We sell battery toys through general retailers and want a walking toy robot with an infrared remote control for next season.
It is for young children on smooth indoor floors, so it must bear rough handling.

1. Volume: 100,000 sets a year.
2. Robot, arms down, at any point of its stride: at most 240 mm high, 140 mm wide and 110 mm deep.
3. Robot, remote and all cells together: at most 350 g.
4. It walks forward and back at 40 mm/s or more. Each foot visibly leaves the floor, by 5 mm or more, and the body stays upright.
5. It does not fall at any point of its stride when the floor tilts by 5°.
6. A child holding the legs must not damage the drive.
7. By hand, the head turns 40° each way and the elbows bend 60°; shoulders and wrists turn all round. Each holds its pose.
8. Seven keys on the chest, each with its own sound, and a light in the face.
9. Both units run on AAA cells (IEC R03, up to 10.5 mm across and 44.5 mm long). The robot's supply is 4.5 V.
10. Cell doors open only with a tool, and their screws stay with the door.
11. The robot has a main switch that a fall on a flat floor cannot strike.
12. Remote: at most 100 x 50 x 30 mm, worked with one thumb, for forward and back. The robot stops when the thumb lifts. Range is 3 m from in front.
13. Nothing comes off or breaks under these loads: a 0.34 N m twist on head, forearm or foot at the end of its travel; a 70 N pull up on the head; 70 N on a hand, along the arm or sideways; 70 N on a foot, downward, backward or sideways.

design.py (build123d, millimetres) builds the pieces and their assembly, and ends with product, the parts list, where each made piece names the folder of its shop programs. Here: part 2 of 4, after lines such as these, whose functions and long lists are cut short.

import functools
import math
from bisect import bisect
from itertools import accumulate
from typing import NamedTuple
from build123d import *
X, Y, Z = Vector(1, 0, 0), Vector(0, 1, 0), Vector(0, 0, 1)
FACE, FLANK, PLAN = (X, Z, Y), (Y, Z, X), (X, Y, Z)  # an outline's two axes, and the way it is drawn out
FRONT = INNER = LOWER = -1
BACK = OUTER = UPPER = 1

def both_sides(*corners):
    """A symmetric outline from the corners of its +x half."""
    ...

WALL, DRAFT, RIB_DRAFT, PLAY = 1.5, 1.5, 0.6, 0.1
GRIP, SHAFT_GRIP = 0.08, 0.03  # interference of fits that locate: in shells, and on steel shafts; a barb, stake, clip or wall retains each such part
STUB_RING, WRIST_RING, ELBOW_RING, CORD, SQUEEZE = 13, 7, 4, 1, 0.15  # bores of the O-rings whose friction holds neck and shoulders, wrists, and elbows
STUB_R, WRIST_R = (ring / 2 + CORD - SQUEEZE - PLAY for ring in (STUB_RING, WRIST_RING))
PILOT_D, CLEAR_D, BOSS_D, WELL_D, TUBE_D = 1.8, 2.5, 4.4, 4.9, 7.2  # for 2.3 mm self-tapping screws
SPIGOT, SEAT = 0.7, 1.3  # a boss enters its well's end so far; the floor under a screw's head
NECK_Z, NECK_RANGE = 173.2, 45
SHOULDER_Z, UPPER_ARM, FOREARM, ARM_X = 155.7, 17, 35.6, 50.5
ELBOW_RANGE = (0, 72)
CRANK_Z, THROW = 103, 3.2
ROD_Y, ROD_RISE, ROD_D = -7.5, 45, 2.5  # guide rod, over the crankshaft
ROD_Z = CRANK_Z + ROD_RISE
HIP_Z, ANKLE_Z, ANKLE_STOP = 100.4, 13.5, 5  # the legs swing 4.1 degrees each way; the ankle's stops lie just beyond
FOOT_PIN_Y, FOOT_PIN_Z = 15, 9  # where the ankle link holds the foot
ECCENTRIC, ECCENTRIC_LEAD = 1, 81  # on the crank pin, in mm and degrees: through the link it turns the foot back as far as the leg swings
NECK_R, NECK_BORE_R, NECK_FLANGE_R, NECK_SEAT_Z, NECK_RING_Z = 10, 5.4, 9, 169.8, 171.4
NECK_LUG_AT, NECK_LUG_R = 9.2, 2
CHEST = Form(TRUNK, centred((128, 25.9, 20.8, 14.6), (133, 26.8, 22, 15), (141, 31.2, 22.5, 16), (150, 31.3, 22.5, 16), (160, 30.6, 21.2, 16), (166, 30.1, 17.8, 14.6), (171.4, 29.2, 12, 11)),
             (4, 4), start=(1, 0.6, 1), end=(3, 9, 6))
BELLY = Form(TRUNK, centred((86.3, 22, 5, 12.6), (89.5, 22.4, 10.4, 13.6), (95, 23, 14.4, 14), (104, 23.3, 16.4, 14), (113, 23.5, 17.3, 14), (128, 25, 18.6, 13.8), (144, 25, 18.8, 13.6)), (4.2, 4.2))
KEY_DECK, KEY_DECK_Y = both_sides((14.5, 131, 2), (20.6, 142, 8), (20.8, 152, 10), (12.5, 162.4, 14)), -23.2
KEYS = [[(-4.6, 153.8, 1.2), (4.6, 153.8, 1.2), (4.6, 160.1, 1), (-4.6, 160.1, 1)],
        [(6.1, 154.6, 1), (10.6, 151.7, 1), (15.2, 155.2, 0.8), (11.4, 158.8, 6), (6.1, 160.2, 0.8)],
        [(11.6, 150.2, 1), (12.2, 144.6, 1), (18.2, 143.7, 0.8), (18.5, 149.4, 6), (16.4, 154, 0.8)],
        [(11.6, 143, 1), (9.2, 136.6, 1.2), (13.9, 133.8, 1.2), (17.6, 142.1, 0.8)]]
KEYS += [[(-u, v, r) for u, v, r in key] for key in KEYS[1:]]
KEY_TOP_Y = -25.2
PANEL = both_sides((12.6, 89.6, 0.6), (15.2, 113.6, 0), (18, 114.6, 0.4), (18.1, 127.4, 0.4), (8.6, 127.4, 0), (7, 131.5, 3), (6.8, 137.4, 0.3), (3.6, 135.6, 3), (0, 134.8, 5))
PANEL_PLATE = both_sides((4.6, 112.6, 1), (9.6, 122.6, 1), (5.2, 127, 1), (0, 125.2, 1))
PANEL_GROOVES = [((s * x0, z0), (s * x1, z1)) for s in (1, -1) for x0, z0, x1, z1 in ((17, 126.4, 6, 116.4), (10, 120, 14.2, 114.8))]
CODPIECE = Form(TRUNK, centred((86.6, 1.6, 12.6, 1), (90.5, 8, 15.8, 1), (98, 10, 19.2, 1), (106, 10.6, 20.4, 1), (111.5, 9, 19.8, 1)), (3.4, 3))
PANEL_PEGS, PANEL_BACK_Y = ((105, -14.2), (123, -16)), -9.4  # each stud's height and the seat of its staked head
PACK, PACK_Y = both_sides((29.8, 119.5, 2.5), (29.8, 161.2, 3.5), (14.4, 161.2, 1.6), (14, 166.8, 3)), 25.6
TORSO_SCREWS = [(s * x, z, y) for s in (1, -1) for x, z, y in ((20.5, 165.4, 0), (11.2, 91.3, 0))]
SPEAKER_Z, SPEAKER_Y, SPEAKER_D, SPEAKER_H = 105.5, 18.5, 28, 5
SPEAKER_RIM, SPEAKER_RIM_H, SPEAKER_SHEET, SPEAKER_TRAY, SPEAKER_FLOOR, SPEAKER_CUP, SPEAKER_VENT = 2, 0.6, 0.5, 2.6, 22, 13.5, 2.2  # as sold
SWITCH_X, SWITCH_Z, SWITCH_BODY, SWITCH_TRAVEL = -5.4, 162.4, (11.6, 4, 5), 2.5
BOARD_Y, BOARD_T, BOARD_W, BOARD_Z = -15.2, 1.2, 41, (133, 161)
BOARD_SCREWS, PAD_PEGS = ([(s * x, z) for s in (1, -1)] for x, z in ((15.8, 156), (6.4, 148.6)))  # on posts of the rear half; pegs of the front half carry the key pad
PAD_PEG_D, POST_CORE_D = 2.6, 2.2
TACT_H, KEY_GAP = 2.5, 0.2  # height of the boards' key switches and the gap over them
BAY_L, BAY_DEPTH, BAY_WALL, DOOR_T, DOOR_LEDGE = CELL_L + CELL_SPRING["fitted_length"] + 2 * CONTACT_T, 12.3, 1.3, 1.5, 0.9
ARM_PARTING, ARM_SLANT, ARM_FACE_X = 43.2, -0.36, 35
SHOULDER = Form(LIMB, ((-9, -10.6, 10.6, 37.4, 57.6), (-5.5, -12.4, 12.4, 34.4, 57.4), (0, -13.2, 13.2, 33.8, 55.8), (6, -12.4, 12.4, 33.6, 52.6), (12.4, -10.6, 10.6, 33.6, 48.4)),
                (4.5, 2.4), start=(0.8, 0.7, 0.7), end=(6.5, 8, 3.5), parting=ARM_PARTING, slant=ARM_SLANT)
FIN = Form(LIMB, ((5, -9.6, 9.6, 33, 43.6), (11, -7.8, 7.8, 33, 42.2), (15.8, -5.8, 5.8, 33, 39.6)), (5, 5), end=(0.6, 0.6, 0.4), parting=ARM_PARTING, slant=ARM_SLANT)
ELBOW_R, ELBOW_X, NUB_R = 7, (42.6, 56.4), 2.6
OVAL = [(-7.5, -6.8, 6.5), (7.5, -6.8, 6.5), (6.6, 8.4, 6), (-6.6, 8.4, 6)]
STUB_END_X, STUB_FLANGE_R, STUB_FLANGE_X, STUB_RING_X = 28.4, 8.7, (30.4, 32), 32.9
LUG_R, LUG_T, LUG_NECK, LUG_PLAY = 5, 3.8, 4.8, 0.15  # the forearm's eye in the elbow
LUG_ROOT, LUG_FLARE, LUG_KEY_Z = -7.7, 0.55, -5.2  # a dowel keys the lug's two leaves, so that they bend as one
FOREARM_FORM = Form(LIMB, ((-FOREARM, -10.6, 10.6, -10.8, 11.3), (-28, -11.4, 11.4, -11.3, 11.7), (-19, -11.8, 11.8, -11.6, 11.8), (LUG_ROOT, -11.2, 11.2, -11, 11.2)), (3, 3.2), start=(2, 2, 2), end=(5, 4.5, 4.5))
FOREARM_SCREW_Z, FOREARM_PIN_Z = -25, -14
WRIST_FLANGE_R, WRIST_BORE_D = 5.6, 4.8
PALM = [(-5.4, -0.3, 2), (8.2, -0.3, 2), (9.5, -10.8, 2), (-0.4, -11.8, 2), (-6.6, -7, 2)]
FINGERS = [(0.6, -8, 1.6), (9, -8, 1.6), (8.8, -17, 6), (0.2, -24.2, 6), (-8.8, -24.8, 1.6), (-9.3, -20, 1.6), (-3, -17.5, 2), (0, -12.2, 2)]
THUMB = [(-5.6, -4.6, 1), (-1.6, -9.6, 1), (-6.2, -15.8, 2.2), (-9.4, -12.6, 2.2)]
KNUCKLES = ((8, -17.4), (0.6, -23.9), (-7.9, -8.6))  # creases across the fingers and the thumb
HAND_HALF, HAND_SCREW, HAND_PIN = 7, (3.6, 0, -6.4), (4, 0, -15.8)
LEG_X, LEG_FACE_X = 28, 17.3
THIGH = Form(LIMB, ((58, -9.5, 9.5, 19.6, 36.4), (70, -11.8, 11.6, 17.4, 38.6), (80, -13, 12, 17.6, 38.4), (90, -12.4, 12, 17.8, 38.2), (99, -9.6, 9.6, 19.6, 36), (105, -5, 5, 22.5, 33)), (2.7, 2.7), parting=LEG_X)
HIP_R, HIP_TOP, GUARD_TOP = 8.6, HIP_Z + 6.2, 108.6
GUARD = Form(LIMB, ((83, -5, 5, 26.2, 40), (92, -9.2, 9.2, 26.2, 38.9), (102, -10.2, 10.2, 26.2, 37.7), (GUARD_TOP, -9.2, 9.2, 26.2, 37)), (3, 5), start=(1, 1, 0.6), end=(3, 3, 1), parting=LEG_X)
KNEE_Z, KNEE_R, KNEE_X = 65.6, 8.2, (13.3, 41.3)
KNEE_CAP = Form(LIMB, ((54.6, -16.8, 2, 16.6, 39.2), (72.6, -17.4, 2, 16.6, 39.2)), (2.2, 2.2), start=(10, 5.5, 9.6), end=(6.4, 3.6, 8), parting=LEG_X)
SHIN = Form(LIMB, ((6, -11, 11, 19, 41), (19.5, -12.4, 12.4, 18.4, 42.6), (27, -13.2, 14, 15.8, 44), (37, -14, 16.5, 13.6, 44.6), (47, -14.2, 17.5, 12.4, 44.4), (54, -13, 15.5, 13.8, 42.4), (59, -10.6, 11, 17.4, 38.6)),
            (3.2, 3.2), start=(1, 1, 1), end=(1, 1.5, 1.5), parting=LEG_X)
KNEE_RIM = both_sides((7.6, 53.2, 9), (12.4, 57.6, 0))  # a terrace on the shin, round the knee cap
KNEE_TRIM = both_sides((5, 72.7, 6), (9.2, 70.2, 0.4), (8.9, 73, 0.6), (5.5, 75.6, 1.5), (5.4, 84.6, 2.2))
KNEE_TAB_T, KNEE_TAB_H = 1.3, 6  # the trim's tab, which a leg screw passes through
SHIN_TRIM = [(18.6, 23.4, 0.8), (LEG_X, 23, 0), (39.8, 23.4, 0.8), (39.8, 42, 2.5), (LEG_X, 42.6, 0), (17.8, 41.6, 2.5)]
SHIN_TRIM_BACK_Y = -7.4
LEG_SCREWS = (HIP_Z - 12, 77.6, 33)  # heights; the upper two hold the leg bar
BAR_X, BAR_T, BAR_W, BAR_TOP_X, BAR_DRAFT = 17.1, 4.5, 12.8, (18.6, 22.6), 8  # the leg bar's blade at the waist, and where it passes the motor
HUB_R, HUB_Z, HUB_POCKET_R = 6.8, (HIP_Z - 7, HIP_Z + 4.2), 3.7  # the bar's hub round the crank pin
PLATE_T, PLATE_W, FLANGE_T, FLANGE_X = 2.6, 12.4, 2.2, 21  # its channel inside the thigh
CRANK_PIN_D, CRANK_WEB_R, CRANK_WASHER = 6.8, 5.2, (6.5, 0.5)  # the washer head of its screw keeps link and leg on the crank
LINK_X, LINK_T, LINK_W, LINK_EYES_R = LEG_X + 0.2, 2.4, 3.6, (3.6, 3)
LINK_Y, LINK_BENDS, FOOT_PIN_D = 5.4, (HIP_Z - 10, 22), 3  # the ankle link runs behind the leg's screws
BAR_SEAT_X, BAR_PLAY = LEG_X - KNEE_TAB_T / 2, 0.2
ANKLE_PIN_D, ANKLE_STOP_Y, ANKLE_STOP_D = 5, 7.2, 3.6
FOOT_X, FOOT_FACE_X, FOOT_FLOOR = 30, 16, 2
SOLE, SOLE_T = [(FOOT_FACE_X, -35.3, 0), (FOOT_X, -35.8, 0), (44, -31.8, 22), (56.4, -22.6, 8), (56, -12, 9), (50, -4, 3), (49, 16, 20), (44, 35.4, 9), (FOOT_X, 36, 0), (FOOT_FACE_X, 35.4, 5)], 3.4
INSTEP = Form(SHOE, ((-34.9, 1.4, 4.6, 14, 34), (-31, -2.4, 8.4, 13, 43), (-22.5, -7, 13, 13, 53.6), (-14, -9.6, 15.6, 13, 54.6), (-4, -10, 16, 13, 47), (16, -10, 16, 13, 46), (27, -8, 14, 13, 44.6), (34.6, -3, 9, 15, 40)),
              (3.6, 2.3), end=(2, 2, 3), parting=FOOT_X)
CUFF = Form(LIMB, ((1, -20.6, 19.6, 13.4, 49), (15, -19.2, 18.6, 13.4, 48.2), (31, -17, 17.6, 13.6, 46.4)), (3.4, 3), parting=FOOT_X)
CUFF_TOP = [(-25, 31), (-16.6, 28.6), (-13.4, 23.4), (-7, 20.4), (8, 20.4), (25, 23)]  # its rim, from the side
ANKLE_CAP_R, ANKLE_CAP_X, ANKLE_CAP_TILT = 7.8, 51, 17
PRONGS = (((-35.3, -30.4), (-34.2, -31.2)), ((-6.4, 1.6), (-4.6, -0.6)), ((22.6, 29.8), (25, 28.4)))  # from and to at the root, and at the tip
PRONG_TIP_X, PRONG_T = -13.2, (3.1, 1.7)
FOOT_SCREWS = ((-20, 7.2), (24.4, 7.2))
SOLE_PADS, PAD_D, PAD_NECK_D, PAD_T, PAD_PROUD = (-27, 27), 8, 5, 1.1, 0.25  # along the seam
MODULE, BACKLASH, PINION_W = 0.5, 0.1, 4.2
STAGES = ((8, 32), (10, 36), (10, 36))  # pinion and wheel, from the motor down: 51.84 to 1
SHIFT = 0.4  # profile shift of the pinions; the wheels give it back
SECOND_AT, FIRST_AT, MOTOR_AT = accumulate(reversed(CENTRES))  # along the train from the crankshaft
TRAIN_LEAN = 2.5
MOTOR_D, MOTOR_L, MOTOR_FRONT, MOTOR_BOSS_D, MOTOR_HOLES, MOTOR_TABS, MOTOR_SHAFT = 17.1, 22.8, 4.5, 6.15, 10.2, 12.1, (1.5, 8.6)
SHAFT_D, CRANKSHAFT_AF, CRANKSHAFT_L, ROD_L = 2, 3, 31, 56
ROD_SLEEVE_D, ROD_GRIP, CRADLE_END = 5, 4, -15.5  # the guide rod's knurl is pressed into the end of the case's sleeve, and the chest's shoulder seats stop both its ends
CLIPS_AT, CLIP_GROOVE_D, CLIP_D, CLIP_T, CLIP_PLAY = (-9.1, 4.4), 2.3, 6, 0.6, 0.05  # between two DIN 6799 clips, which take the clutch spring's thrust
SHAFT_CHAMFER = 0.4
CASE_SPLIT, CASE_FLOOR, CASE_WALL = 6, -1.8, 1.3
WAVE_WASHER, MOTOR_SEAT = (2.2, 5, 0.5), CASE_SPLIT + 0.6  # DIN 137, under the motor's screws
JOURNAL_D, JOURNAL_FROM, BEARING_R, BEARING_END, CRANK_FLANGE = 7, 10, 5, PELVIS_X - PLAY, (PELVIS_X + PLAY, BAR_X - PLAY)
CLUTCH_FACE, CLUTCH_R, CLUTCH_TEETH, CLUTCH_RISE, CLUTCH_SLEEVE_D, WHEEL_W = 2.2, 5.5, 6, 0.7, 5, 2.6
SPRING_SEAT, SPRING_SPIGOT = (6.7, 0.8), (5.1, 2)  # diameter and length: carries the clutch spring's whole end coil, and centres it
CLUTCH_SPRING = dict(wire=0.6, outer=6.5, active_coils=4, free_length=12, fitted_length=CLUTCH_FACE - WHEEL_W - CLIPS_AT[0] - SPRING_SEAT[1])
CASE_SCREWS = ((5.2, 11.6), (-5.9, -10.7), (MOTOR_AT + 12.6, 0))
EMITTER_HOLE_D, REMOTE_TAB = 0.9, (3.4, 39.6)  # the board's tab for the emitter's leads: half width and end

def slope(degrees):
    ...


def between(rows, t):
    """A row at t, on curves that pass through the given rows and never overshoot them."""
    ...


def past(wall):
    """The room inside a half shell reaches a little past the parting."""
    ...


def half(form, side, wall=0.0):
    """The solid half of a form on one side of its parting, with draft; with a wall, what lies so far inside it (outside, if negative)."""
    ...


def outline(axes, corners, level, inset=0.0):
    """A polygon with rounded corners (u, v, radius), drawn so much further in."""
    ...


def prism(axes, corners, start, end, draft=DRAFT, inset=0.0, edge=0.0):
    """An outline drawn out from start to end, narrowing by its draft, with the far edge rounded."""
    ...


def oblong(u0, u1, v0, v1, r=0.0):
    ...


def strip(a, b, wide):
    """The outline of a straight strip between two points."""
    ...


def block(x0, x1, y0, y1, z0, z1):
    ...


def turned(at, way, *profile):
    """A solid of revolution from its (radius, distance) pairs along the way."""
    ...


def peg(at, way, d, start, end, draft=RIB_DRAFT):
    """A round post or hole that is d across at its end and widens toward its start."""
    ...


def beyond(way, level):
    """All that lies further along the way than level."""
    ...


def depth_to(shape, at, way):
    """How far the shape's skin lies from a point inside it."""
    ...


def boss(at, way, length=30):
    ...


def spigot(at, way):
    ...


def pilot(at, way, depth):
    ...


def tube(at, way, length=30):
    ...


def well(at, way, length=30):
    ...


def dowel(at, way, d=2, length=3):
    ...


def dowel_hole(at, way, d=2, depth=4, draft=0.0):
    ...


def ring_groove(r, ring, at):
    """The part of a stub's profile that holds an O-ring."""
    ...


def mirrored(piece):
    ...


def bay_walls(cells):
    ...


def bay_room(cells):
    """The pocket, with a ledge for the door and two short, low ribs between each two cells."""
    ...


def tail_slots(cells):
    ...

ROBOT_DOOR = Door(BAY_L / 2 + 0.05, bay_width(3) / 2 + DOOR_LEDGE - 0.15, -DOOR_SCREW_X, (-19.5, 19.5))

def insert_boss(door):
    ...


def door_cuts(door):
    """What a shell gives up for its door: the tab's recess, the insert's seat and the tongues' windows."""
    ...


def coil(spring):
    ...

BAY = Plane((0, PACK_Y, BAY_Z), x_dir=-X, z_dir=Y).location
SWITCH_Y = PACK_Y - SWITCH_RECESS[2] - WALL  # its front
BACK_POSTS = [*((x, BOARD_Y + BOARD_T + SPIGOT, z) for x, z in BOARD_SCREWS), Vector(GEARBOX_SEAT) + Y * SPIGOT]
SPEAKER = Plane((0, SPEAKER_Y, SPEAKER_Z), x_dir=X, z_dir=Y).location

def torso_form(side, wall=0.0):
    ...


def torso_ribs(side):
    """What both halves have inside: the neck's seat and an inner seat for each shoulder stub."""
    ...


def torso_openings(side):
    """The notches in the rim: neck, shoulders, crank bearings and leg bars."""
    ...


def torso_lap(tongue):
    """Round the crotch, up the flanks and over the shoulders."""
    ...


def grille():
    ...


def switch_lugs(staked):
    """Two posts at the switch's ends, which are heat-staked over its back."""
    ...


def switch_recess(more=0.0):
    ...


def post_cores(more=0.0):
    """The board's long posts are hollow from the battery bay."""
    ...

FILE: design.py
def torso_back(staked):
    joints = [(x, y, z) for x, z, y in TORSO_SCREWS]
    stop_x = NECK_LUG_AT * math.sin(math.radians(NECK_RANGE)) + NECK_LUG_R
    stops = [prism(FACE, oblong(*sorted((s * stop_x, s * (stop_x + 2.4))), NECK_SEAT_Z - 2.9, NECK_Z), 5.4, 20, -RIB_DRAFT) for s in (1, -1)]
    corners = [prism(FACE, oblong(*sorted((s * 9.4, s * 18)), 84, 93.2, 1), 0, 25, -RIB_DRAFT) for s in (1, -1)]
    long, wide, high = SWITCH_BODY
    deck = prism(FACE, oblong(-14, 11.6, 158, 168), PACK_Y - WALL - 3.2, PACK_Y, -1) + BAY * insert_boss(ROBOT_DOOR)  # carries the door's insert
    deck += prism(FACE, oblong(-14.5, SWITCH_X + long / 2 + 2.4, 157.9, 168.5), SWITCH_Y - 3.2, PACK_Y, -1)  # and the switch
    with BuildPart() as shell:
        add(torso_form(BACK))
        add(prism(FACE, oblong(15.2, 19.2, 166, 176), 0, 12, 1).fuse(prism(FACE, oblong(-19.2, -15.2, 166, 176), 0, 12, 1)) & half(CHEST, BACK, -1.1))  # the collar's ends
        add(torso_form(BACK, WALL).cut(*torso_ribs(BACK), *stops, deck, BAY * bay_walls(3)).cut(*corners, *(tube(at, Y) for at in joints)), mode=Mode.SUBTRACT)
        add([boss(at, -Y, PACK_Y - BAY_DEPTH - Vector(at).Y) for at in BACK_POSTS])
        add(torso_openings(BACK) + torso_lap(tongue=False), mode=Mode.SUBTRACT)
        add([well(at, Y) for at in joints] + [pilot(at, -Y, 6.2) for at in BACK_POSTS] + post_cores(), mode=Mode.SUBTRACT)
        add(BAY * bay_room(3), mode=Mode.SUBTRACT)
        add([BAY * cut for cut in tail_slots(3) + door_cuts(ROBOT_DOOR)], mode=Mode.SUBTRACT)
        add(grille(), mode=Mode.SUBTRACT)
        add(prism(FACE, oblong(SWITCH_X - long / 2, SWITCH_X + long / 2, SWITCH_Z - wide / 2, SWITCH_Z + wide / 2), SWITCH_Y, SWITCH_Y - high, 0, GRIP / 2), mode=Mode.SUBTRACT)
        add([switch_recess(), prism(FACE, oblong(SWITCH_X - 3, SWITCH_X + 3, SWITCH_Z - 1.5, SWITCH_Z + 1.5, 0.3), SWITCH_Y - 1, PACK_Y, 0)], mode=Mode.SUBTRACT)
        add(switch_lugs(staked))
        if staked:  # three lugs are pushed down from the speaker's seat over its rim
            r, rim, places = SPEAKER_D / 2, -SPEAKER_RIM_H - SPEAKER_SHEET, [SPEAKER * Rot(0, 0, 120 * k) for k in range(3)]
            add([at * block(-1.5, 1.5, r, r + 0.55, rim - 1, rim - 7) for at in places], mode=Mode.SUBTRACT)
            add([at * block(-1.5, 1.5, r - 1.2, r + 0.5, rim, rim - 1) for at in places])
    return shell.part


@functools.cache
def make_torso_back():
    return torso_back(staked=True)


def belly_panel(staked):
    with BuildPart() as panel:
        add(prism(FACE, PANEL, -6, -26, 1) & half(BELLY, FRONT, -1.4))
        for ends in PANEL_GROOVES:
            add(prism(FACE, strip(*ends, 1.1), -14, -22, -1) - half(BELLY, FRONT, -1), mode=Mode.SUBTRACT)
        add(prism(FACE, PANEL_PLATE, -15, -26, 3) & half(BELLY, FRONT, -2.3))
        add(half(CODPIECE, FRONT) & beyond(-Y, -PANEL_BACK_Y))
        add(half(BELLY, FRONT, -0.04), mode=Mode.SUBTRACT)
        for z, seat in PANEL_PEGS:
            tip = [(1.2, seat), (2, seat), (2, seat + 0.9)] if staked else [(1.2, seat + 0.9 * (2 / 1.2) ** 2)]
            add(turned((0, 0, z), Y, (1.2, between(BELLY.rows, z)[2] - 0.6), *tip))
    return panel.part


@functools.cache
def make_belly_panel():
    return belly_panel(staked=True)


KEY_CENTRES = [(round(sum(c[0] for c in key) / len(key), 1), round(sum(c[1] for c in key) / len(key), 1)) for key in KEYS]
KEY_WEB_Y, KEY_WEB_T = KEY_DECK_Y + WALL * 1.1, 0.8


@functools.cache
def make_key_pad():
    """Seven keys on a soft web; its two sleeves grip pegs in the chest, and the board holds them against the shell."""
    web = both_sides((0, 148.4, 3), (7.4, 143.4, 3), (9.6, 142, 1), (9.2, 135.6, 1), (14.2, 133.2, 1), (18.7, 142.6, 6), (18.9, 151.4, 8), (11.6, 160.5, 12))
    with BuildPart() as pad:
        add(prism(FACE, web, KEY_WEB_Y + KEY_WEB_T, KEY_WEB_Y, 10))
        add([prism(FACE, key, KEY_WEB_Y + 0.4, KEY_TOP_Y, 2, edge=0.5) for key in KEYS])
        add([peg((x, 0, z), Y, 2.6, KEY_WEB_Y + 0.4, BOARD_Y - TACT_H - KEY_GAP, 4) for x, z in KEY_CENTRES])
        add([peg((x, 0, z), Y, 5, KEY_WEB_Y + 0.1, BOARD_Y, 1) for x, z in PAD_PEGS])
        add([peg((x, 0, z), Y, PAD_PEG_D, -22, -14, 0) for x, z in PAD_PEGS], mode=Mode.SUBTRACT)
    return pad.part


# The board's x is the robot's x, its y is up, and its top side faces the keys.
BOARD = Plane((0, BOARD_Y + BOARD_T, 0), x_dir=X, z_dir=-Y).location
BOARD_OUTLINE = oblong(-BOARD_W / 2, BOARD_W / 2, *BOARD_Z, 2)


def bare_board(corners, holes, lead_holes=()):
    with BuildPart() as board:
        with BuildSketch():
            add(Face(outline(PLAN, corners, 0)))
            for at, d in [(at, CLEAR_D) for at in holes] + [(at, EMITTER_HOLE_D) for at in lead_holes]:
                with Locations(at):
                    Circle(d / 2, mode=Mode.SUBTRACT)
        extrude(amount=BOARD_T)
    return board.part


def make_main_board():
    return bare_board(BOARD_OUTLINE, BOARD_SCREWS)


# ======== Arms. The upper arm hangs from its shoulder axis at z = 0, the forearm from the elbow, the hand from the wrist

ARM_NORMAL = Vector(1, 0, -ARM_SLANT).normalized()  # of the upper arm's slanting seam
SHOULDER_JOINT, ELBOW_JOINT = (ARM_PARTING, 0, 0), (ARM_X - LUG_T - LUG_PLAY, 0, -UPPER_ARM)


def across_seam(side, wall=0.0):
    """All that lies past the upper arm's seam, seen from one half."""
    return beyond(ARM_NORMAL * -side, (past(wall) - side * ARM_PARTING) * ARM_NORMAL.X)


@functools.cache
def upper_arm_form(side, wall=0.0):
    with BuildPart() as form:
        add(half(SHOULDER, side, wall))
        if not wall:
            add(half(FIN, side))
        if side == INNER:
            add(turned((0, 0, 0), X, (30, 25), (30, ARM_FACE_X + wall + 0.5), (STUB_R, ARM_FACE_X + wall), (1, ARM_FACE_X + wall)), mode=Mode.SUBTRACT)
        barrel = oblong(-ELBOW_R, ELBOW_R, -UPPER_ARM - ELBOW_R, -5.6, 1.5)
        barrel[:2] = [(u, v, ELBOW_R - 0.2) for u, v, _ in barrel[:2]]
        face = ELBOW_X[side > 0] - side * wall
        add(prism(FLANK, barrel, ARM_X - side * 6, face, 1, wall - 0.1, edge=1.2 - wall) - across_seam(side, wall))
    return form.part


def elbow_slot():
    """The fan in which the forearm's lug swings; its two ends are the elbow's stops."""
    ends = []
    for angle, way in zip(ELBOW_RANGE, (1, -1)):
        along, out = Vector(-math.sin(math.radians(angle)), -math.cos(math.radians(angle))), Vector(math.cos(math.radians(angle)), -math.sin(math.radians(angle))) * way
        ends.append([along * s + out * LUG_NECK for s in (0, 9.5)])
    corners = [ends[0][0], ends[0][1], Vector(-7, -9.6), ends[1][1], ends[1][0]]
    fan = prism(FLANK, [(p.X, p.Y - UPPER_ARM, 0) for p in corners], ARM_X - LUG_T - LUG_PLAY, ARM_X + LUG_T + LUG_PLAY, 0)
    return fan + peg((0, 0, -UPPER_ARM), X, 2 * LUG_R + 0.5, ARM_X - LUG_T - LUG_PLAY, ARM_X + LUG_T + LUG_PLAY, 0)


def shoulder_stub():
    a, b = STUB_FLANGE_X
    return turned((0, 0, 0), X, (STUB_R - 0.5, STUB_END_X), (STUB_R, STUB_END_X + 0.4), (STUB_R, a), (STUB_FLANGE_R, a + 0.15), (STUB_FLANGE_R, b - 0.15), (STUB_R, b),
                  *ring_groove(STUB_R, STUB_RING, STUB_RING_X), (STUB_R, ARM_FACE_X - 0.05), (STUB_FLANGE_R + 0.05, ARM_FACE_X), (STUB_FLANGE_R + 0.15, ARM_FACE_X + 4.4))


@functools.cache
def make_left_upper_arm_inner():
    with BuildPart() as arm:
        add(upper_arm_form(INNER))
        add(shoulder_stub())
        add(turned(ELBOW_JOINT, -X, (5.3, 3), (5.1, ELBOW_JOINT[0] - ELBOW_X[0] + 0.9), (4.5, ELBOW_JOINT[0] - ELBOW_X[0] + 1.4)))  # cheek
        add(upper_arm_form(INNER, WALL).cut(tube(SHOULDER_JOINT, -X)), mode=Mode.SUBTRACT)
        add(elbow_slot(), mode=Mode.SUBTRACT)
        add(tube(ELBOW_JOINT, -X, 4))
        add(peg((0, 0, 0), X, STUB_RING - 5, STUB_END_X - 1, ARM_FACE_X, 1), mode=Mode.SUBTRACT)
        add([well(at, -X) for at in (SHOULDER_JOINT, ELBOW_JOINT)], mode=Mode.SUBTRACT)
    return arm.part


@functools.cache
def make_left_upper_arm_outer():
    nub, slot = ELBOW_X[1] - ARM_X, 2 * (LUG_T + LUG_PLAY)
    with BuildPart() as arm:
        add(upper_arm_form(OUTER))
        add(prism(FLANK, OVAL, 47, 60, 2) & half(SHOULDER, OUTER, -0.5))  # raised oval
        add(turned((ARM_X, 0, -UPPER_ARM), X, (5.3, 4), (5.1, nub + 0.4), (4.6, nub + 0.8), (NUB_R + 0.1, nub + 0.9), (NUB_R - 0.2, nub + 1.9), (1, nub + 2.4)))  # cheek and nub
        add(upper_arm_form(OUTER, WALL).cut(boss(SHOULDER_JOINT, -X)), mode=Mode.SUBTRACT)
        add(elbow_slot(), mode=Mode.SUBTRACT)
        add(spigot(SHOULDER_JOINT, -X))
        add(turned(ELBOW_JOINT, -X, (3.4, -slot - 2), (3.3, -slot), (BOSS_D / 2 + 0.05, -slot), (BOSS_D / 2 - 0.03, SPIGOT - 0.4), (BOSS_D / 2 - 0.3, SPIGOT)))  # the elbow's pivot
        add([pilot(SHOULDER_JOINT, -X, 10.5), pilot(ELBOW_JOINT, -X, 8)], mode=Mode.SUBTRACT)
    return arm.part


def make_right_upper_arm_inner():
    return mirrored(make_left_upper_arm_inner())


def make_right_upper_arm_outer():
    return mirrored(make_left_upper_arm_outer())


FOREARM_JOINT, FOREARM_PIN, LUG_KEY = ((0, 0, z) for z in (FOREARM_SCREW_Z, FOREARM_PIN_Z, LUG_KEY_Z))


def wrist_bore():
    return peg((0, 0, -FOREARM), Z, 2 * (WRIST_R + PLAY), -1, WALL + 1, 0)


def elbow_groove(side):
    """Half of the seat of the O-ring that grips the elbow's pivot."""
    return peg((0, 0, 0), X * side, ELBOW_RING + 2 * CORD, -1, 0.65 * CORD, 0)


def forearm_shell(side, inside):
    """The halves are alike in front and behind, so both arms share them. The lug flares into the shell, and two ribs tie it to the side wall."""
    ribs = [prism(FLANK, oblong(*sorted((s * LUG_NECK, s * (LUG_NECK - 1.3))), FOREARM_PIN_Z - 2, LUG_ROOT), 0, side * 13, -RIB_DRAFT) for s in (1, -1)]
    flare = [outline(PLAN, oblong(*sorted((0, side * (LUG_T + more))), -LUG_NECK - more, LUG_NECK + more), LUG_ROOT + LUG_FLARE - more) for more in (-PLAY, LUG_FLARE + 0.5)]
    with BuildPart() as shell:
        add(half(FOREARM_FORM, side))
        with BuildSketch(Plane.YZ):  # elbow lug
            Circle(LUG_R)
            Rectangle(2 * LUG_NECK, 1 - LUG_ROOT, align=(Align.CENTER, Align.MAX))
            Circle(BOSS_D / 2 + PLAY, mode=Mode.SUBTRACT)
        extrude(amount=side * LUG_T, taper=RIB_DRAFT)
        add(Solid.make_loft(flare, ruled=True))
        add(elbow_groove(side), mode=Mode.SUBTRACT)
        add(half(FOREARM_FORM, side, WALL).cut(*ribs, *inside), mode=Mode.SUBTRACT)
        add(wrist_bore(), mode=Mode.SUBTRACT)
    return shell.part


@functools.cache
def make_forearm_inner():
    with BuildPart() as arm:
        add(forearm_shell(INNER, [tube(FOREARM_JOINT, -X), peg(FOREARM_PIN, -X, 4.2, 15, 0)]))
        add([well(FOREARM_JOINT, -X), dowel_hole(FOREARM_PIN, -X, 2.25, 9, RIB_DRAFT), dowel_hole(LUG_KEY, -X, 2.15, 2.6)], mode=Mode.SUBTRACT)
    return arm.part


@functools.cache
def make_forearm_outer():
    with BuildPart() as arm:
        add(forearm_shell(OUTER, [boss(FOREARM_JOINT, -X), peg(FOREARM_PIN, X, 2.8, 15, 0)]))
        add([spigot(FOREARM_JOINT, -X), dowel(FOREARM_PIN, -X), dowel(LUG_KEY, -X, 2, 2.3)])
        add(pilot(FOREARM_JOINT, -X, 9.5), mode=Mode.SUBTRACT)
    return arm.part


def wrist_hollow():
    return peg((0, 0, 0), Z, WRIST_BORE_D, -2.5, WALL + 3, 0)


def hand_room(side, more=0.0):
    room = [(-3.6, -1.9, 0.6), (6.6, -1.9, 0.6), (7.2, -11, 2), (6.6, -15.8, 4), (-0.6, -21.8, 3), (-2.4, -19.8, 0.6), (2, -13, 2), (0.6, -10, 1), (-4.4, -6.4, 1)]
    return prism(FACE, room, -side, side * (HAND_HALF - 2 + more), 1, -more)


def hand_shell(side, inside):
    """Half a claw: palm, two fingers and half the wrist; the thumb lies in the front half."""
    with BuildPart() as shell:
        add(prism(FACE, PALM, 0, side * HAND_HALF, 3, edge=1.4))
        add(prism(FACE, FINGERS, 0, side * HAND_HALF / 2, 3, edge=0.7))
        add(prism(FACE, FINGERS, 0, side * (HAND_HALF - 0.5), 2, 0.7, edge=0.4))
        add(prism(FACE, THUMB, 0, -HAND_HALF + 0.9 if side == FRONT else 1.4, 3, edge=0.6))
        add([peg((x, 0, z), Y * side, 1.6, HAND_HALF + 1, -1, 3) for x, z in KNUCKLES], mode=Mode.SUBTRACT)
        add(turned((0, 0, 0), Z, (WRIST_R, -1), *ring_groove(WRIST_R, WRIST_RING, WALL / 2), (WRIST_R, WALL + 0.35), (WRIST_FLANGE_R, WALL + 0.45), (WRIST_FLANGE_R, WALL + 1.8), (1, WALL + 2)) - beyond(Y * -side, 0))
        add(hand_room(side).cut(peg(HAND_PIN, Y * side, 3.8, 9, -1), inside), mode=Mode.SUBTRACT)
        add(wrist_hollow(), mode=Mode.SUBTRACT)
    return shell.part


@functools.cache
def make_left_hand_front():
    with BuildPart() as hand:
        add(hand_shell(FRONT, boss(HAND_SCREW, Y)))
        add(spigot(HAND_SCREW, Y))
        add([pilot(HAND_SCREW, Y, 5), dowel_hole(HAND_PIN, -Y, 2.2, 4.5)], mode=Mode.SUBTRACT)
    return hand.part


@functools.cache
def make_left_hand_back():
    with BuildPart() as hand:
        add(hand_shell(BACK, tube(HAND_SCREW, Y)))
        add(dowel(HAND_PIN, -Y, 2, 3.6))
        add(well(HAND_SCREW, Y), mode=Mode.SUBTRACT)
    return hand.part


def make_right_hand_front():
    return mirrored(make_left_hand_front())


def make_right_hand_back():
    return mirrored(make_left_hand_back())


# ======== Legs

# The bar lies between the upper two wells and their bosses; the middle screw also clamps the knee trim's tab.
LEG_JOINTS = [(x, 0, z) for x, z in zip((BAR_SEAT_X, BAR_SEAT_X + KNEE_TAB_T + SPIGOT, LEG_X), LEG_SCREWS)]
LEG_WELLS = [(BAR_SEAT_X - PLATE_T if z > KNEE_Z else LEG_X, 0, z) for z in LEG_SCREWS]
LEG_PINS = [(LEG_X, 11.3, 49), (LEG_X, -6, 20.5)]
ANKLE, HIP, FOOT_PIN = (0, 0, ANKLE_Z), (0, 0, HIP_Z), (0, FOOT_PIN_Y, FOOT_PIN_Z)


@functools.cache
def leg_form(side, wall=0.0):
    base = LEG_X - side * past(wall)
    with BuildPart() as form:
        add(half(THIGH, side, wall))
        add(half(SHIN, side, wall))
        if not wall:
            add(half(SHIN, side, -0.45) & prism(FACE, [(LEG_X + u, v, r) for u, v, r in KNEE_RIM], -3, -20, 1))
        add(half(KNEE_CAP, side, wall))
        r, x = KNEE_R - wall, abs(KNEE_X[side > 0] - LEG_X) - wall
        face = [(r - 0.9, x), (r - 2.6, x), (r - 3, x - 0.4), (2.6, x - 0.4), (2.2, x)] if not wall else [(r - 0.6, x - 0.3)]
        add(turned((LEG_X, 0, KNEE_Z), X * side, (r + 0.5, -past(wall)), (r, x - 0.9), *face))
        if side == INNER:
            hip = both_sides((HIP_R + 0.4, HIP_Z - 10.4, 2), (HIP_R, HIP_TOP, 2.2))
            add(prism(FLANK, hip, base, LEG_FACE_X + wall, 1, wall, edge=0.8 - wall))
        if side == OUTER or not wall:
            add(half(GUARD, side, wall))
    return form.part


def shin_window():
    return prism(FACE, SHIN_TRIM, SHIN_TRIM_BACK_Y + PLAY, -20, 0)


def knee_slot():
    wide, high = KNEE_TAB_T / 2 + 0.25, KNEE_TAB_H / 2 + 0.3
    return block(LEG_X - wide, LEG_X + wide, -16, -8, LEG_SCREWS[1] - high, LEG_SCREWS[1] + high)


def bar_slot():
    """The inner half is open over the leg bar's hub, so that it goes on past the crank."""
    return prism(FLANK, oblong(-HUB_R, HUB_R, HUB_Z[0] - 0.2, HIP_Z + 10), BAR_X - 1, LEG_X + 1, -RIB_DRAFT, -PLAY)


def link_ways():
    """The ankle link passes the bulkhead under the knee, and leaves the shin inside the foot."""
    ways = (oblong(LINK_Y - LINK_W / 2 - 1.1, LINK_Y + LINK_W / 2 + 1, 56, 61), oblong(7, 16, FOOT_PIN_Z - 1, LINK_BENDS[1] - 2))
    return [prism(FLANK, way, LEG_X - 1, LINK_X + LINK_T + 0.3, 1) for way in ways]


@functools.cache
def make_left_leg_inner():
    stop_d = ANKLE_STOP_D + 2 * ANKLE_STOP_Y * math.sin(math.radians(ANKLE_STOP))
    with BuildPart() as leg:
        add(leg_form(INNER))
        add(leg_form(INNER, WALL).cut(*(tube(at, -X) for at in LEG_WELLS), *(peg(at, -X, 4.2, 20, 0) for at in LEG_PINS)), mode=Mode.SUBTRACT)
        add([shin_window(), knee_slot(), bar_slot()], mode=Mode.SUBTRACT)
        add([well(at, -X) for at in LEG_WELLS], mode=Mode.SUBTRACT)
        add([dowel_hole(at, -X, 2.25, depth_to(half(SHIN, INNER), at, -X) - 2.6, RIB_DRAFT) for at in LEG_PINS], mode=Mode.SUBTRACT)
        add([peg((0, y, ANKLE_Z), X, d, 14.4, 23.4, 0) for y, d in ((0, ANKLE_PIN_D + 2 * PLAY), (ANKLE_STOP_Y, stop_d), (-ANKLE_STOP_Y, stop_d))], mode=Mode.SUBTRACT)
    return leg.part


@functools.cache
def make_left_leg_outer():
    roof = prism(FLANK, oblong(-12, 12, HIP_TOP - 1, GUARD_TOP), 38, LEG_X - 1, RIB_DRAFT)
    with BuildPart() as leg:
        add(leg_form(OUTER))
        add(leg_form(OUTER, WALL).cut(roof, *(boss(at, -X) for at in LEG_JOINTS), *(peg(at, X, 2.8, 20, 0) for at in LEG_PINS)), mode=Mode.SUBTRACT)
        add([spigot(at, -X) for at in LEG_JOINTS[::2]] + [dowel(at, -X) for at in LEG_PINS])
        for top, end in ((HIP_TOP + 0.3, BAR_X + BAR_T + PLAY), (GUARD_TOP - 0.2, LEG_X - WALL)):  # closes the slot and backs the bar
            add(prism(FLANK, oblong(-HUB_R, HUB_R, HIP_TOP - 0.9, top, 0.3), LEG_X + 0.8, end, RIB_DRAFT))
        add([shin_window(), knee_slot(), *link_ways()], mode=Mode.SUBTRACT)
        add([pilot(at, -X, depth_to(half(SHIN if at[2] < KNEE_Z else THIGH, OUTER), at, X) - 2) for at in LEG_JOINTS], mode=Mode.SUBTRACT)
        add(peg(ANKLE, X, ANKLE_PIN_D + 2 * PLAY, 36, 46, 0), mode=Mode.SUBTRACT)
    return leg.part


def make_right_leg_inner():
    return mirrored(make_left_leg_inner())


def make_right_leg_outer():
    return mirrored(make_left_leg_outer())

@functools.cache
def make_knee_trim():
    """Lies on the thigh above the knee cap, alike on both legs; its tab passes through the seam to the middle screw."""
    shape, z = prism(FACE, [(LEG_X + u, v, r) for u, v, r in KNEE_TRIM], -3, -18, 1), LEG_SCREWS[1]
    tab = oblong(LEG_X - KNEE_TAB_T / 2, LEG_X + KNEE_TAB_T / 2, z - KNEE_TAB_H / 2, z + KNEE_TAB_H / 2)
    with BuildPart() as trim:
        for side in (INNER, OUTER):
            add((half(THIGH, side, -1.2) & shape) - half(THIGH, side, -0.05) - half(KNEE_CAP, side, -0.15))
        add(prism(FACE, tab, -13.4, CLEAR_D, RIB_DRAFT, -0.11))
        add(peg((LEG_X, 0, z), X, CLEAR_D, -2, 2, 0), mode=Mode.SUBTRACT)
    return trim.part


def shin_trim_room(more=0.0):
    """The trim is hollow between two side rims."""
    between_rims = prism(FACE, oblong(SHIN_TRIM[0][0] + 1.2, SHIN_TRIM[2][0] - 1.2, 18, 48), 0, -20, 1, -0.1 - more)
    return [half(SHIN, side, WALL + 1.1 - more) & between_rims for side in (INNER, OUTER)]


@functools.cache
def make_left_shin_trim():
    """Fills the shin's window. Its lips bear on the wall from inside, and its strut on the screw boss."""
    z = LEG_SCREWS[2]
    strut = prism(FACE, oblong(LEG_X + 1, LEG_X + 2.5, z - 3, z + 3), -12.4, -1.4, 1) - peg((LEG_X, 0, z), X, BOSS_D + 0.15, 0, 4, 0)
    with BuildPart() as trim:
        for side in (INNER, OUTER):
            add(half(SHIN, side, 0.25) & prism(FACE, SHIN_TRIM, SHIN_TRIM_BACK_Y, -20, 1, 0.08))
            add(half(SHIN, side, WALL + 0.05) & prism(FACE, oblong(*sorted((LEG_X + side, LEG_X + 6 * side)), 22.2, 44.2, 1), SHIN_TRIM_BACK_Y - 1, -20, 1))
        add(shin_trim_room(), mode=Mode.SUBTRACT)
        add(strut)
    return trim.part


def make_right_shin_trim():
    return mirrored(make_left_shin_trim())


def over_hip(corners):
    return [(u, HIP_Z + high, r) for u, high, r in corners]


def bar_relief(more=0.0):
    """The bar's head stands back from the motor's can and from the parts on the main board."""
    corners = [(10, 21.2, 0), (10, 67, 0), (-20, 67, 0), (-20, 32, 0), (-8.7, 29.6, 3), (-8.7, 21.2, 9)]
    return prism(FLANK, over_hip(corners), BAR_TOP_X[0] + more, BAR_X - 1, -20, -more)


@functools.cache
def make_left_leg_bar():
    """Rides on the crank pin, slides on the guide rod, and is screwed in between the leg's halves. It takes every load on the leg, so it is glass-filled:
    a thick blade in the body, a hub with two rails at the hip, and a channel in the thigh."""
    r, head, top, (near, far), (low, high) = BAR_W / 2, 5.1, ROD_RISE + THROW + 5.3, BAR_TOP_X, HUB_Z
    from_side = over_hip([(-r, 3.2, 0), (r, 3.2, 0), (r, 12.5, 12), (-1.2, 24, 6), (ROD_Y + head, 31, 12), (ROD_Y + head, top, 4.5), (ROD_Y - head, top, 4.5), (ROD_Y - head, 30, 14), (-r, 11, 14)])
    from_front = over_hip([(BAR_X - 1, 0, 0), (BAR_X + BAR_T, 0, 0), (BAR_X + BAR_T, 17.5, 9), (far, 24, 9), (far, top + 1, 0), (BAR_X - 1, top + 1, 0)])
    bevel = [outline(PLAN, [(far + out + 0.4, -3.6, 0), (far + out + 0.4, -14, 0), (far + out - 1.9, -14, 0)], HIP_Z + z) for z, out in ((11, 0), (30.5, 0), (38, 2.4))]  # follows the belly's wall
    plate_x, end, rails_x = BAR_SEAT_X - PLATE_T, LEG_SCREWS[1] - 4, LINK_X - PLAY
    with BuildPart() as bar:
        add(prism(FLANK, from_side, BAR_X, far + 0.5, BAR_DRAFT) & prism(FACE, from_front, -20, 20, 0))
        add([bar_relief(), Solid.make_loft(bevel, ruled=True)], mode=Mode.SUBTRACT)
        add(Solid.make_loft([outline(FLANK, oblong(-HUB_R + less, HUB_R - less, low + 0.2 - less, high - less, 0.5), x) for x, less in ((BAR_X, 0), (rails_x, 0.2))], ruled=True))
        add(prism(FLANK, both_sides((PLATE_W / 2, end, 1), (PLATE_W / 2, low + 1, 0)), plate_x, BAR_SEAT_X, 0))
        add([prism(FLANK, oblong(*sorted((s * (PLATE_W / 2 - 0.05), s * (PLATE_W / 2 - FLANGE_T))), end + 1, low + 1), plate_x, FLANGE_X, 1) for s in (1, -1)])
        add([spigot(at, -X) for at in LEG_WELLS[:2]])
        add(prism(FLANK, both_sides((HUB_POCKET_R, HIP_Z - HUB_POCKET_R, HUB_POCKET_R - 0.1), (HUB_POCKET_R, high + 1, 0)), BAR_X + BAR_T, rails_x + 1, -RIB_DRAFT), mode=Mode.SUBTRACT)
        add(turned(HIP, X, (CRANK_PIN_D / 2 + 0.4, BAR_X), (CRANK_PIN_D / 2 + PLAY, BAR_X + 0.3), (CRANK_PIN_D / 2 + PLAY - 0.04, BAR_X + BAR_T + 0.1)), mode=Mode.SUBTRACT)
        slot, reach = ROD_D / 2 + PLAY, THROW + 0.5
        add(prism(FLANK, over_hip(oblong(ROD_Y - slot, ROD_Y + slot, ROD_RISE - reach - slot, ROD_RISE + reach + slot, slot - 0.05)), near - 0.1, far + 0.1, RIB_DRAFT), mode=Mode.SUBTRACT)
        add([peg(LEG_JOINTS[0], -X, BOSS_D + PLAY, -1, SPIGOT, 0), *(peg(at, X, CLEAR_D, -1, PLATE_T + 1, 0) for at in LEG_WELLS[:2])], mode=Mode.SUBTRACT)
    return bar.part


def make_right_leg_bar():
    return mirrored(make_left_leg_bar())


def make_ankle_link():
    """From the crank's eccentric down to the foot's pin; it is flat, so both legs share it."""
    path = [(0, HIP_Z), *((LINK_Y, z) for z in LINK_BENDS), (FOOT_PIN_Y, FOOT_PIN_Z)]
    with BuildPart() as link:
        with BuildSketch(Plane.YZ.offset(LINK_X)):
            with BuildLine():
                FilletPolyline(*path, radius=8)
                offset(amount=LINK_W / 2)
            make_face()
            for at, r, pin in zip((path[0], path[-1]), LINK_EYES_R, (BOSS_D, FOOT_PIN_D)):
                with Locations(at):
                    Circle(r)
                    Circle(pin / 2 + PLAY, mode=Mode.SUBTRACT)
        extrude(amount=LINK_T)
    return link.part


# ======== Feet

FOOT_JOINTS = [(FOOT_X, y, z) for y, z in FOOT_SCREWS]


def above_cuff(side, drop=0.0):
    return prism(FLANK, [*((y, z - drop, 5 * (0 < k < len(CUFF_TOP) - 1)) for k, (y, z) in enumerate(CUFF_TOP)), (25, 40, 0), (-25, 40, 0)], FOOT_X - side, FOOT_X + side * 30, -1)


@functools.cache
def foot_form(side, wall=0.0):
    """Instep and cuff, flat toward the other foot; the floor of the room inside rises with its draft."""
    with BuildPart() as form:
        add(half(INSTEP, side, wall))
        add(half(CUFF, side, wall))
        if not wall:
            add(half(CUFF, side, -0.4) & above_cuff(side, 2.8))  # band at the cuff's rim
            add(half(CUFF, side, -0.4) & half(INSTEP, side, -2.6))  # and at its root
            add(half(INSTEP, side, -0.4) & block(FOOT_X, FOOT_X + side * 1.8, -40, -15, SOLE_T - 0.5, 20))  # toe rib
        add(beyond(-X, -FOOT_FACE_X - (wall or 0.1)), mode=Mode.SUBTRACT)
        floor = FOOT_FLOOR * wall / WALL if wall else 0.6
        add(prism(FACE, [(FOOT_X - side, floor, 0), (FOOT_X + side * 30, floor + 0.35, 0), (FOOT_X + side * 30, -20, 0), (FOOT_X - side, -20, 0)], -50, 50, 0), mode=Mode.SUBTRACT)
    return form.part


def pad_shape(more=0.0):
    """A tread, a neck and a head; the two halves of the foot close on the neck."""
    r, neck, top = PAD_D / 2 + more, PAD_NECK_D / 2 + more, PAD_PROUD + FOOT_FLOOR + 0.05
    return (r, -more), (r, PAD_T), (neck, PAD_T), (neck, top), (r - 0.8, top), (r - 0.8, top + 1)


def pad_notches():
    return [turned((FOOT_X, y, -PAD_PROUD), Z, *pad_shape(PLAY / 2)) for y in SOLE_PADS]


def foot_shell(side, outside, inside):
    with BuildPart() as shell:
        add(prism(PLAN, SOLE, 0, SOLE_T, 0) & prism(FLANK, oblong(-50, 50, -(side == INNER), SOLE_T - 0.02), FOOT_X, FOOT_X + side * 30, 0.6, -0.01))
        add(foot_form(side))
        add(above_cuff(side), mode=Mode.SUBTRACT)
        add(outside)
        add(foot_form(side, WALL).cut(*inside), mode=Mode.SUBTRACT)
        add(pad_notches(), mode=Mode.SUBTRACT)
    return shell.part


def prong(root, tip):
    """Its tip lies level with the sole's pads, so that one foot stands square."""
    ends = ((root, 0, PRONG_T[0], FOOT_FACE_X + 0.3), (tip, -PAD_PROUD, PRONG_T[1] - PAD_PROUD, PRONG_TIP_X))
    return Solid.make_loft([outline(FLANK, [(a, low, 0), (b, low, 0), (b - 0.1, high, 0.8), (a + 0.1, high, 0.8)], x) for (a, b), low, high, x in ends], ruled=True)


def ankle_pin(side):
    """A hollow pin with a shoulder that the shin runs against."""
    face = between(SHIN.rows, ANKLE_Z)[2 + (side > 0)] + side * 0.45
    return turned((face, 0, ANKLE_Z), X * -side, (3.9, -12), (3.7, 0), (ANKLE_PIN_D / 2, 0), (ANKLE_PIN_D / 2, 3), (ANKLE_PIN_D / 2 - 0.4, 3.5)), face


@functools.cache
def make_left_foot_inner():
    pin, face = ankle_pin(INNER)
    stops = [turned((0, s * ANKLE_STOP_Y, ANKLE_Z), X, (ANKLE_STOP_D / 2 + 0.08, 12), (ANKLE_STOP_D / 2 - 0.03, 22), (ANKLE_STOP_D / 2 - 0.4, 22.5)) for s in (1, -1)]
    with BuildPart() as foot:
        add(foot_shell(INNER, [prong(*ends) for ends in PRONGS], [pin, *stops, *(tube(at, -X) for at in FOOT_JOINTS)]))
        r, shoulder, tip = FOOT_PIN_D / 2, LINK_X - 2 * PLAY, LINK_X + LINK_T + 3.2
        add(turned(FOOT_PIN, X, (r + 0.6, FOOT_FACE_X + 1), (r + 0.48, shoulder), (r, shoulder), (r - 0.05, tip - 0.5), (r - 0.4, tip)))  # the link's pin
        add([well(at, -X, 14.6) for at in FOOT_JOINTS] + [peg(ANKLE, X, 2.2, face + 4, FOOT_FACE_X + WALL)], mode=Mode.SUBTRACT)
    return foot.part


@functools.cache
def make_left_foot_outer():
    pin, face = ankle_pin(OUTER)
    tilt = Vector(1, 0, slope(ANKLE_CAP_TILT)).normalized()
    cap = peg(ANKLE, X, 2 * ANKLE_CAP_R - 0.4, 45, 55, 3) - beyond(tilt, Vector(ANKLE_CAP_X, 0, ANKLE_Z).dot(tilt))
    cap = cap.fillet(1, cap.faces().sort_by(Axis.X)[-1].edges())
    socket = Vector(FOOT_PIN) + X * (LINK_X + LINK_T + 2 * PLAY)  # takes the end of the link's pin
    with BuildPart() as foot:
        add(foot_shell(OUTER, [cap], [pin, peg(socket, X, FOOT_PIN_D + 2.2, 25, 0), *(boss(at, -X) for at in FOOT_JOINTS)]))
        add(dowel_hole(socket, X, FOOT_PIN_D + PLAY, depth_to(half(CUFF, OUTER), socket, X) - 2, RIB_DRAFT), mode=Mode.SUBTRACT)
        add([spigot(at, -X) for at in FOOT_JOINTS])
        add([pilot(at, -X, depth_to(half(INSTEP, OUTER), at, X) - 4) for at in FOOT_JOINTS] + [peg(ANKLE, X, 2.8, face - 4, ANKLE_CAP_X - 2.2)], mode=Mode.SUBTRACT)
    return foot.part


def make_right_foot_inner():
    return mirrored(make_left_foot_inner())


def make_right_foot_outer():
    return mirrored(make_left_foot_outer())


def make_sole_pad():
    with BuildPart() as pad:
        add(turned((0, 0, 0), Z, *pad_shape()))
    return pad.part


# ======== Gearbox. Its frame: z along the robot's x, x from the crankshaft up the train to the motor

LEAN = math.radians(TRAIN_LEAN)
TRAIN = Plane((0, 0, CRANK_Z), x_dir=(0, math.sin(LEAN), math.cos(LEAN)), z_dir=X)
ROD_AT = TRAIN.to_local_coords(Vector(0, ROD_Y, ROD_Z))
CASE_JOINTS = [(u, v, CASE_SPLIT) for u, v in CASE_SCREWS]
SECOND_WHEEL_Z = CASE_SPLIT + 0.7
FIRST_WHEEL_Z = SECOND_WHEEL_Z + WHEEL_W + 0.4
COVER_STEPS = (SECOND_WHEEL_Z + WHEEL_W + 0.4, MOTOR_FRONT + MOTOR_SHAFT[1] + 0.4)  # the cover's two inner faces
FIRST_SHAFT, SECOND_SHAFT = (4, 12), (-5, 18)  # start and length


def tip_radius(teeth):
    return MODULE * (teeth / 2 + (0.95 + SHIFT if teeth < 17 else 1.1 - SHIFT))


def gear_face(teeth):
    """Involute teeth, 20 degrees, the first on the x axis."""
    shift, pressure = SHIFT if teeth < 17 else -SHIFT, math.radians(20)
    pitch, tip = MODULE * teeth / 2, tip_radius(teeth)
    base, root = pitch * math.cos(pressure), pitch - MODULE * (1.25 - shift)
    involute = lambda a: math.tan(a) - a
    width = lambda r: (math.pi / 2 + 2 * shift * math.tan(pressure)) / teeth + involute(pressure) - involute(math.acos(min(base / r, 1)))
    radii = [max(base, root) + (tip - max(base, root)) * f for f in (0, 0.15, 0.4, 0.7, 1)]
    at = lambda r, a: Vector(r * math.cos(a), r * math.sin(a))
    edges = []
    for k in range(teeth):
        a, step = 2 * math.pi * k / teeth, 2 * math.pi / teeth
        rise, fall = ([at(r, a + s * width(r)) for r in radii] for s in (-1, 1))
        edges += [Edge.make_spline(rise), Edge.make_line(rise[-1], fall[-1]), Edge.make_spline(fall[::-1]),
                  Edge.make_three_point_arc(fall[0], at(root - 0.05, a + step / 2), at(radii[0], a + step - width(radii[0])))]
    return Face(Wire(edges))


def teeth_on(teeth, start, end):
    return Solid.extrude(gear_face(teeth).moved(Location((0, 0, start))), (0, 0, end - start))


def hexagon(across_flats):
    return [(across_flats / math.sqrt(3) * math.cos(k * math.pi / 3), across_flats / math.sqrt(3) * math.sin(k * math.pi / 3), 0) for k in range(6)]


def make_motor_pinion():
    start, end = FIRST_WHEEL_Z - 0.6, MOTOR_FRONT + MOTOR_SHAFT[1]
    with BuildPart() as pinion:
        add(teeth_on(STAGES[0][0], start, end))
        add(dowel_hole((0, 0, start), Z, MOTOR_SHAFT[0] - SHAFT_GRIP, 5), mode=Mode.SUBTRACT)
    return pinion.part


def compound_gear(wheel, wheel_z, pinion, start, end):
    """A wheel with a dished web, the next stage's pinion under it, and a thrust hub over it."""
    top = wheel_z + WHEEL_W
    with BuildPart() as gear:
        add(teeth_on(wheel, wheel_z, top))
        with BuildSketch(Plane.XY.offset(top)):
            Circle(tip_radius(wheel) - 2.5)
            Circle(2.3, mode=Mode.SUBTRACT)
        extrude(amount=-1.1, mode=Mode.SUBTRACT)
        add(teeth_on(pinion, start, min(start + PINION_W, wheel_z)))
        if start + PINION_W < wheel_z:
            add(peg((0, 0, 0), Z, 2 * tip_radius(pinion) + 0.2, wheel_z, start + PINION_W, 1))
        add(turned((0, 0, 0), Z, (1.9, top - 0.5), (1.8, end)))
        add(dowel_hole((0, 0, start), Z, SHAFT_D + PLAY, 15), mode=Mode.SUBTRACT)
    return gear.part


def make_first_gear():
    return compound_gear(STAGES[0][1], FIRST_WHEEL_Z, STAGES[1][0], CASE_SPLIT + 0.15, COVER_STEPS[1] - 0.15)


def make_second_gear():
    return compound_gear(STAGES[1][1], SECOND_WHEEL_Z, STAGES[2][0], SECOND_WHEEL_Z - 8, COVER_STEPS[0] - 0.15)


def clutch_ridges(more=0.0):
    """Radial ramps of 50 degrees; under the spring's 6.6 N they ride out of their dents at about 60 mN m."""
    wide = CLUTCH_RISE / slope(50) + 0.15 + more
    ridge = prism(FLANK, [(-wide, CLUTCH_FACE, 0), (-0.15 - more, CLUTCH_FACE - CLUTCH_RISE - more, 0), (0.15 + more, CLUTCH_FACE - CLUTCH_RISE - more, 0), (wide, CLUTCH_FACE, 0)], 3.3 - 3 * more, CLUTCH_R - 0.3 + 3 * more, 0)
    return [ridge.rotate(Axis.Z, 360 * k / CLUTCH_TEETH) for k in range(CLUTCH_TEETH)]


def make_output_gear():
    start = CLUTCH_FACE - WHEEL_W
    with BuildPart() as gear:
        add(teeth_on(STAGES[2][1], start, CLUTCH_FACE))
        with BuildSketch(Plane.XY.offset(start)):
            Circle(tip_radius(STAGES[2][1]) - 2.5)
            Circle(3.8, mode=Mode.SUBTRACT)
        extrude(amount=0.8, mode=Mode.SUBTRACT)
        add(clutch_ridges(0.03), mode=Mode.SUBTRACT)
        add(dowel_hole((0, 0, CLUTCH_FACE), -Z, CLUTCH_SLEEVE_D + 0.15, 5), mode=Mode.SUBTRACT)
    return gear.part


def make_clutch_hub():
    """Keyed by the crankshaft's hexagon and backed by a clip; the output gear and its spring ride on the sleeve."""
    r, top = CLUTCH_SLEEVE_D / 2, CLIPS_AT[1]
    with BuildPart() as hub:
        add(turned((0, 0, 0), Z, (r - 0.3, -4), (r - 0.1, -3.6), (r, CLUTCH_FACE), (CLUTCH_R, CLUTCH_FACE), (CLUTCH_R - 0.1, top)))
        add(clutch_ridges())
        add(prism(PLAN, hexagon(CRANKSHAFT_AF - SHAFT_GRIP), -5, top + 1, 0), mode=Mode.SUBTRACT)
        add(dowel_hole((0, 0, top), -Z, CRANKSHAFT_AF - 0.3, 0.4), mode=Mode.SUBTRACT)
    return hub.part


def make_clutch_spring():
    return coil(CLUTCH_SPRING)


def make_spring_seat():
    (wide, thick), (narrow, long) = SPRING_SEAT, SPRING_SPIGOT
    with BuildPart() as seat:
        add(turned((0, 0, 0), Z, (wide / 2, 0), (wide / 2, thick), (narrow / 2, thick), (narrow / 2, thick + long - 0.3), (narrow / 2 - 0.2, thick + long)))
        add(prism(PLAN, hexagon(CRANKSHAFT_AF + 2 * PLAY), -1, thick + long + 1, 0), mode=Mode.SUBTRACT)
    return seat.part


def make_crankshaft():
    """A lead-in at each end, and a groove for each of the clutch's clips."""
    end, r = CRANKSHAFT_L / 2, CRANKSHAFT_AF / 2 + 0.3
    with BuildPart() as shaft:
        with BuildSketch():
            RegularPolygon(CRANKSHAFT_AF / 2, 6, major_radius=False)
        extrude(amount=end, both=True)
        add(turned((0, 0, 0), Z, (r - SHAFT_CHAMFER, -end), (r, SHAFT_CHAMFER - end), (r, end - SHAFT_CHAMFER), (r - SHAFT_CHAMFER, end)), mode=Mode.INTERSECT)
        for at, s in zip(CLIPS_AT, (-1, 1)):
            with BuildSketch(Plane.XY.offset(at - s * CLIP_PLAY)):
                Circle(r)
                Circle(CLIP_GROOVE_D / 2, mode=Mode.SUBTRACT)
            extrude(amount=s * (CLIP_T + CLIP_PLAY), mode=Mode.SUBTRACT)
    return shaft.part


STEM_END = LINK_X + LINK_T + 2 * PLAY


def stem_at(hand):
    """The eccentric's axis in a crank's own frame."""
    lead = math.radians(ECCENTRIC_LEAD)
    return Vector(THROW + ECCENTRIC * math.cos(lead), -hand * ECCENTRIC * math.sin(lead), 0)


@functools.cache
def make_left_crank():
    """Journal, thrust web, crank pin for the leg bar, and an eccentric stem for the ankle link; the hexagon clocks the two cranks half a turn apart."""
    r, pin, (near, far), end = JOURNAL_D / 2, CRANK_PIN_D / 2, CRANK_FLANGE, BAR_X + BAR_T + 0.2
    with BuildPart() as crank:
        add(turned((0, 0, 0), Z, (r - 0.4, JOURNAL_FROM), (r - 0.1, JOURNAL_FROM + 0.4), (r - 0.04, near), (r - 0.04, far)))
        add(turned((THROW, 0, 0), Z, (CRANK_WEB_R, near), (CRANK_WEB_R, far), (pin + 0.3, far), (pin, far + 0.3), (pin - 0.04, end - 0.3), (pin - 0.3, end)))
        add(turned(stem_at(1), Z, (BOSS_D / 2 + 0.08, end - 1), (BOSS_D / 2 - 0.02, STEM_END - 0.2), (BOSS_D / 2 - 0.2, STEM_END)))
        add(prism(PLAN, hexagon(CRANKSHAFT_AF - SHAFT_GRIP), JOURNAL_FROM - 1, CRANKSHAFT_L / 2, 0), mode=Mode.SUBTRACT)
        add(turned((0, 0, JOURNAL_FROM), Z, (2.1, -0.1), (1.3, 0.7)), mode=Mode.SUBTRACT)
        add(pilot(stem_at(1) + Z * (STEM_END - SPIGOT), Z, STEM_END - SPIGOT - far - 0.8), mode=Mode.SUBTRACT)
    return crank.part


def make_right_crank():
    with BuildPart() as crank:
        add(make_left_crank())
        mirror(about=Plane.XZ, mode=Mode.REPLACE)
    return crank.part


def case_plate(start, end):
    low, high = CASE_SCREWS[1], CASE_SCREWS[0]
    corners = [(-10, -3, 3), (low[0] - 3.8, low[1] - 2.6, 3), (3, low[1] - 2.6, 3), (7, -11.3, 3), (SECOND_AT + 3, -11.3, 9), (MOTOR_AT + 7, -10.2, 8), (CASE_SCREWS[2][0] + 2.9, -3, 3),
               (CASE_SCREWS[2][0] + 2.9, ROD_AT.Y + 3, 4), (SECOND_AT + 8, 11.6, 9), (high[0] + 6, 11.6, 3), (high[0] + 2.4, high[1] + 2.7, 3), (high[0] - 3, high[1] + 2.7, 3), (-4, 8, 3), (-9, 3, 3)]
    return prism(PLAN, corners, start, end, 0) + peg((0, 0, 0), Z, 2 * (tip_radius(STAGES[2][1]) + 0.5 + CASE_WALL) + 0.6, start, end, 0)


def case_pockets(inset=0.0):
    """Round the output gear and the pinion that drives it."""
    end = CASE_FLOOR - CASE_WALL + inset
    return [peg((u, 0, 0), Z, 2 * (tip_radius(teeth) + 0.5 + CASE_WALL - inset), CASE_SPLIT - 0.5 + inset, end, 1) for u, teeth in ((0, STAGES[2][1]), (SECOND_AT, STAGES[2][0]))]


def cover_pockets(inset=0.0):
    """Round the two compound gears, and the motor's pinion and screws."""
    rounds = ((SECOND_AT, tip_radius(STAGES[1][1]), 0), (FIRST_AT, tip_radius(STAGES[0][1]), 1), (MOTOR_AT, (MOTOR_HOLES + WAVE_WASHER[1]) / 2 - 0.2, 1))
    return [peg((u, 0, 0), Z, 2 * (r + 0.5 + CASE_WALL - inset), CASE_SPLIT + 0.5 - inset, COVER_STEPS[step] + CASE_WALL - inset, 1) for u, r, step in rounds]


def rod_sleeve(way, start):
    """Carries the guide rod as far as a leg bar, which it keeps out."""
    return peg((ROD_AT.X, ROD_AT.Y, 0), way, ROD_SLEEVE_D, start, BAR_TOP_X[0] - BAR_PLAY)


def rod_web(start, end):
    """Ties a sleeve to the wall round the motor."""
    motor, rod = Vector(MOTOR_AT, 0), Vector(ROD_AT.X, ROD_AT.Y)
    return prism(PLAN, strip(motor + (rod - motor).normalized() * (MOTOR_D / 2), rod, 2.2), start, end, RIB_DRAFT)
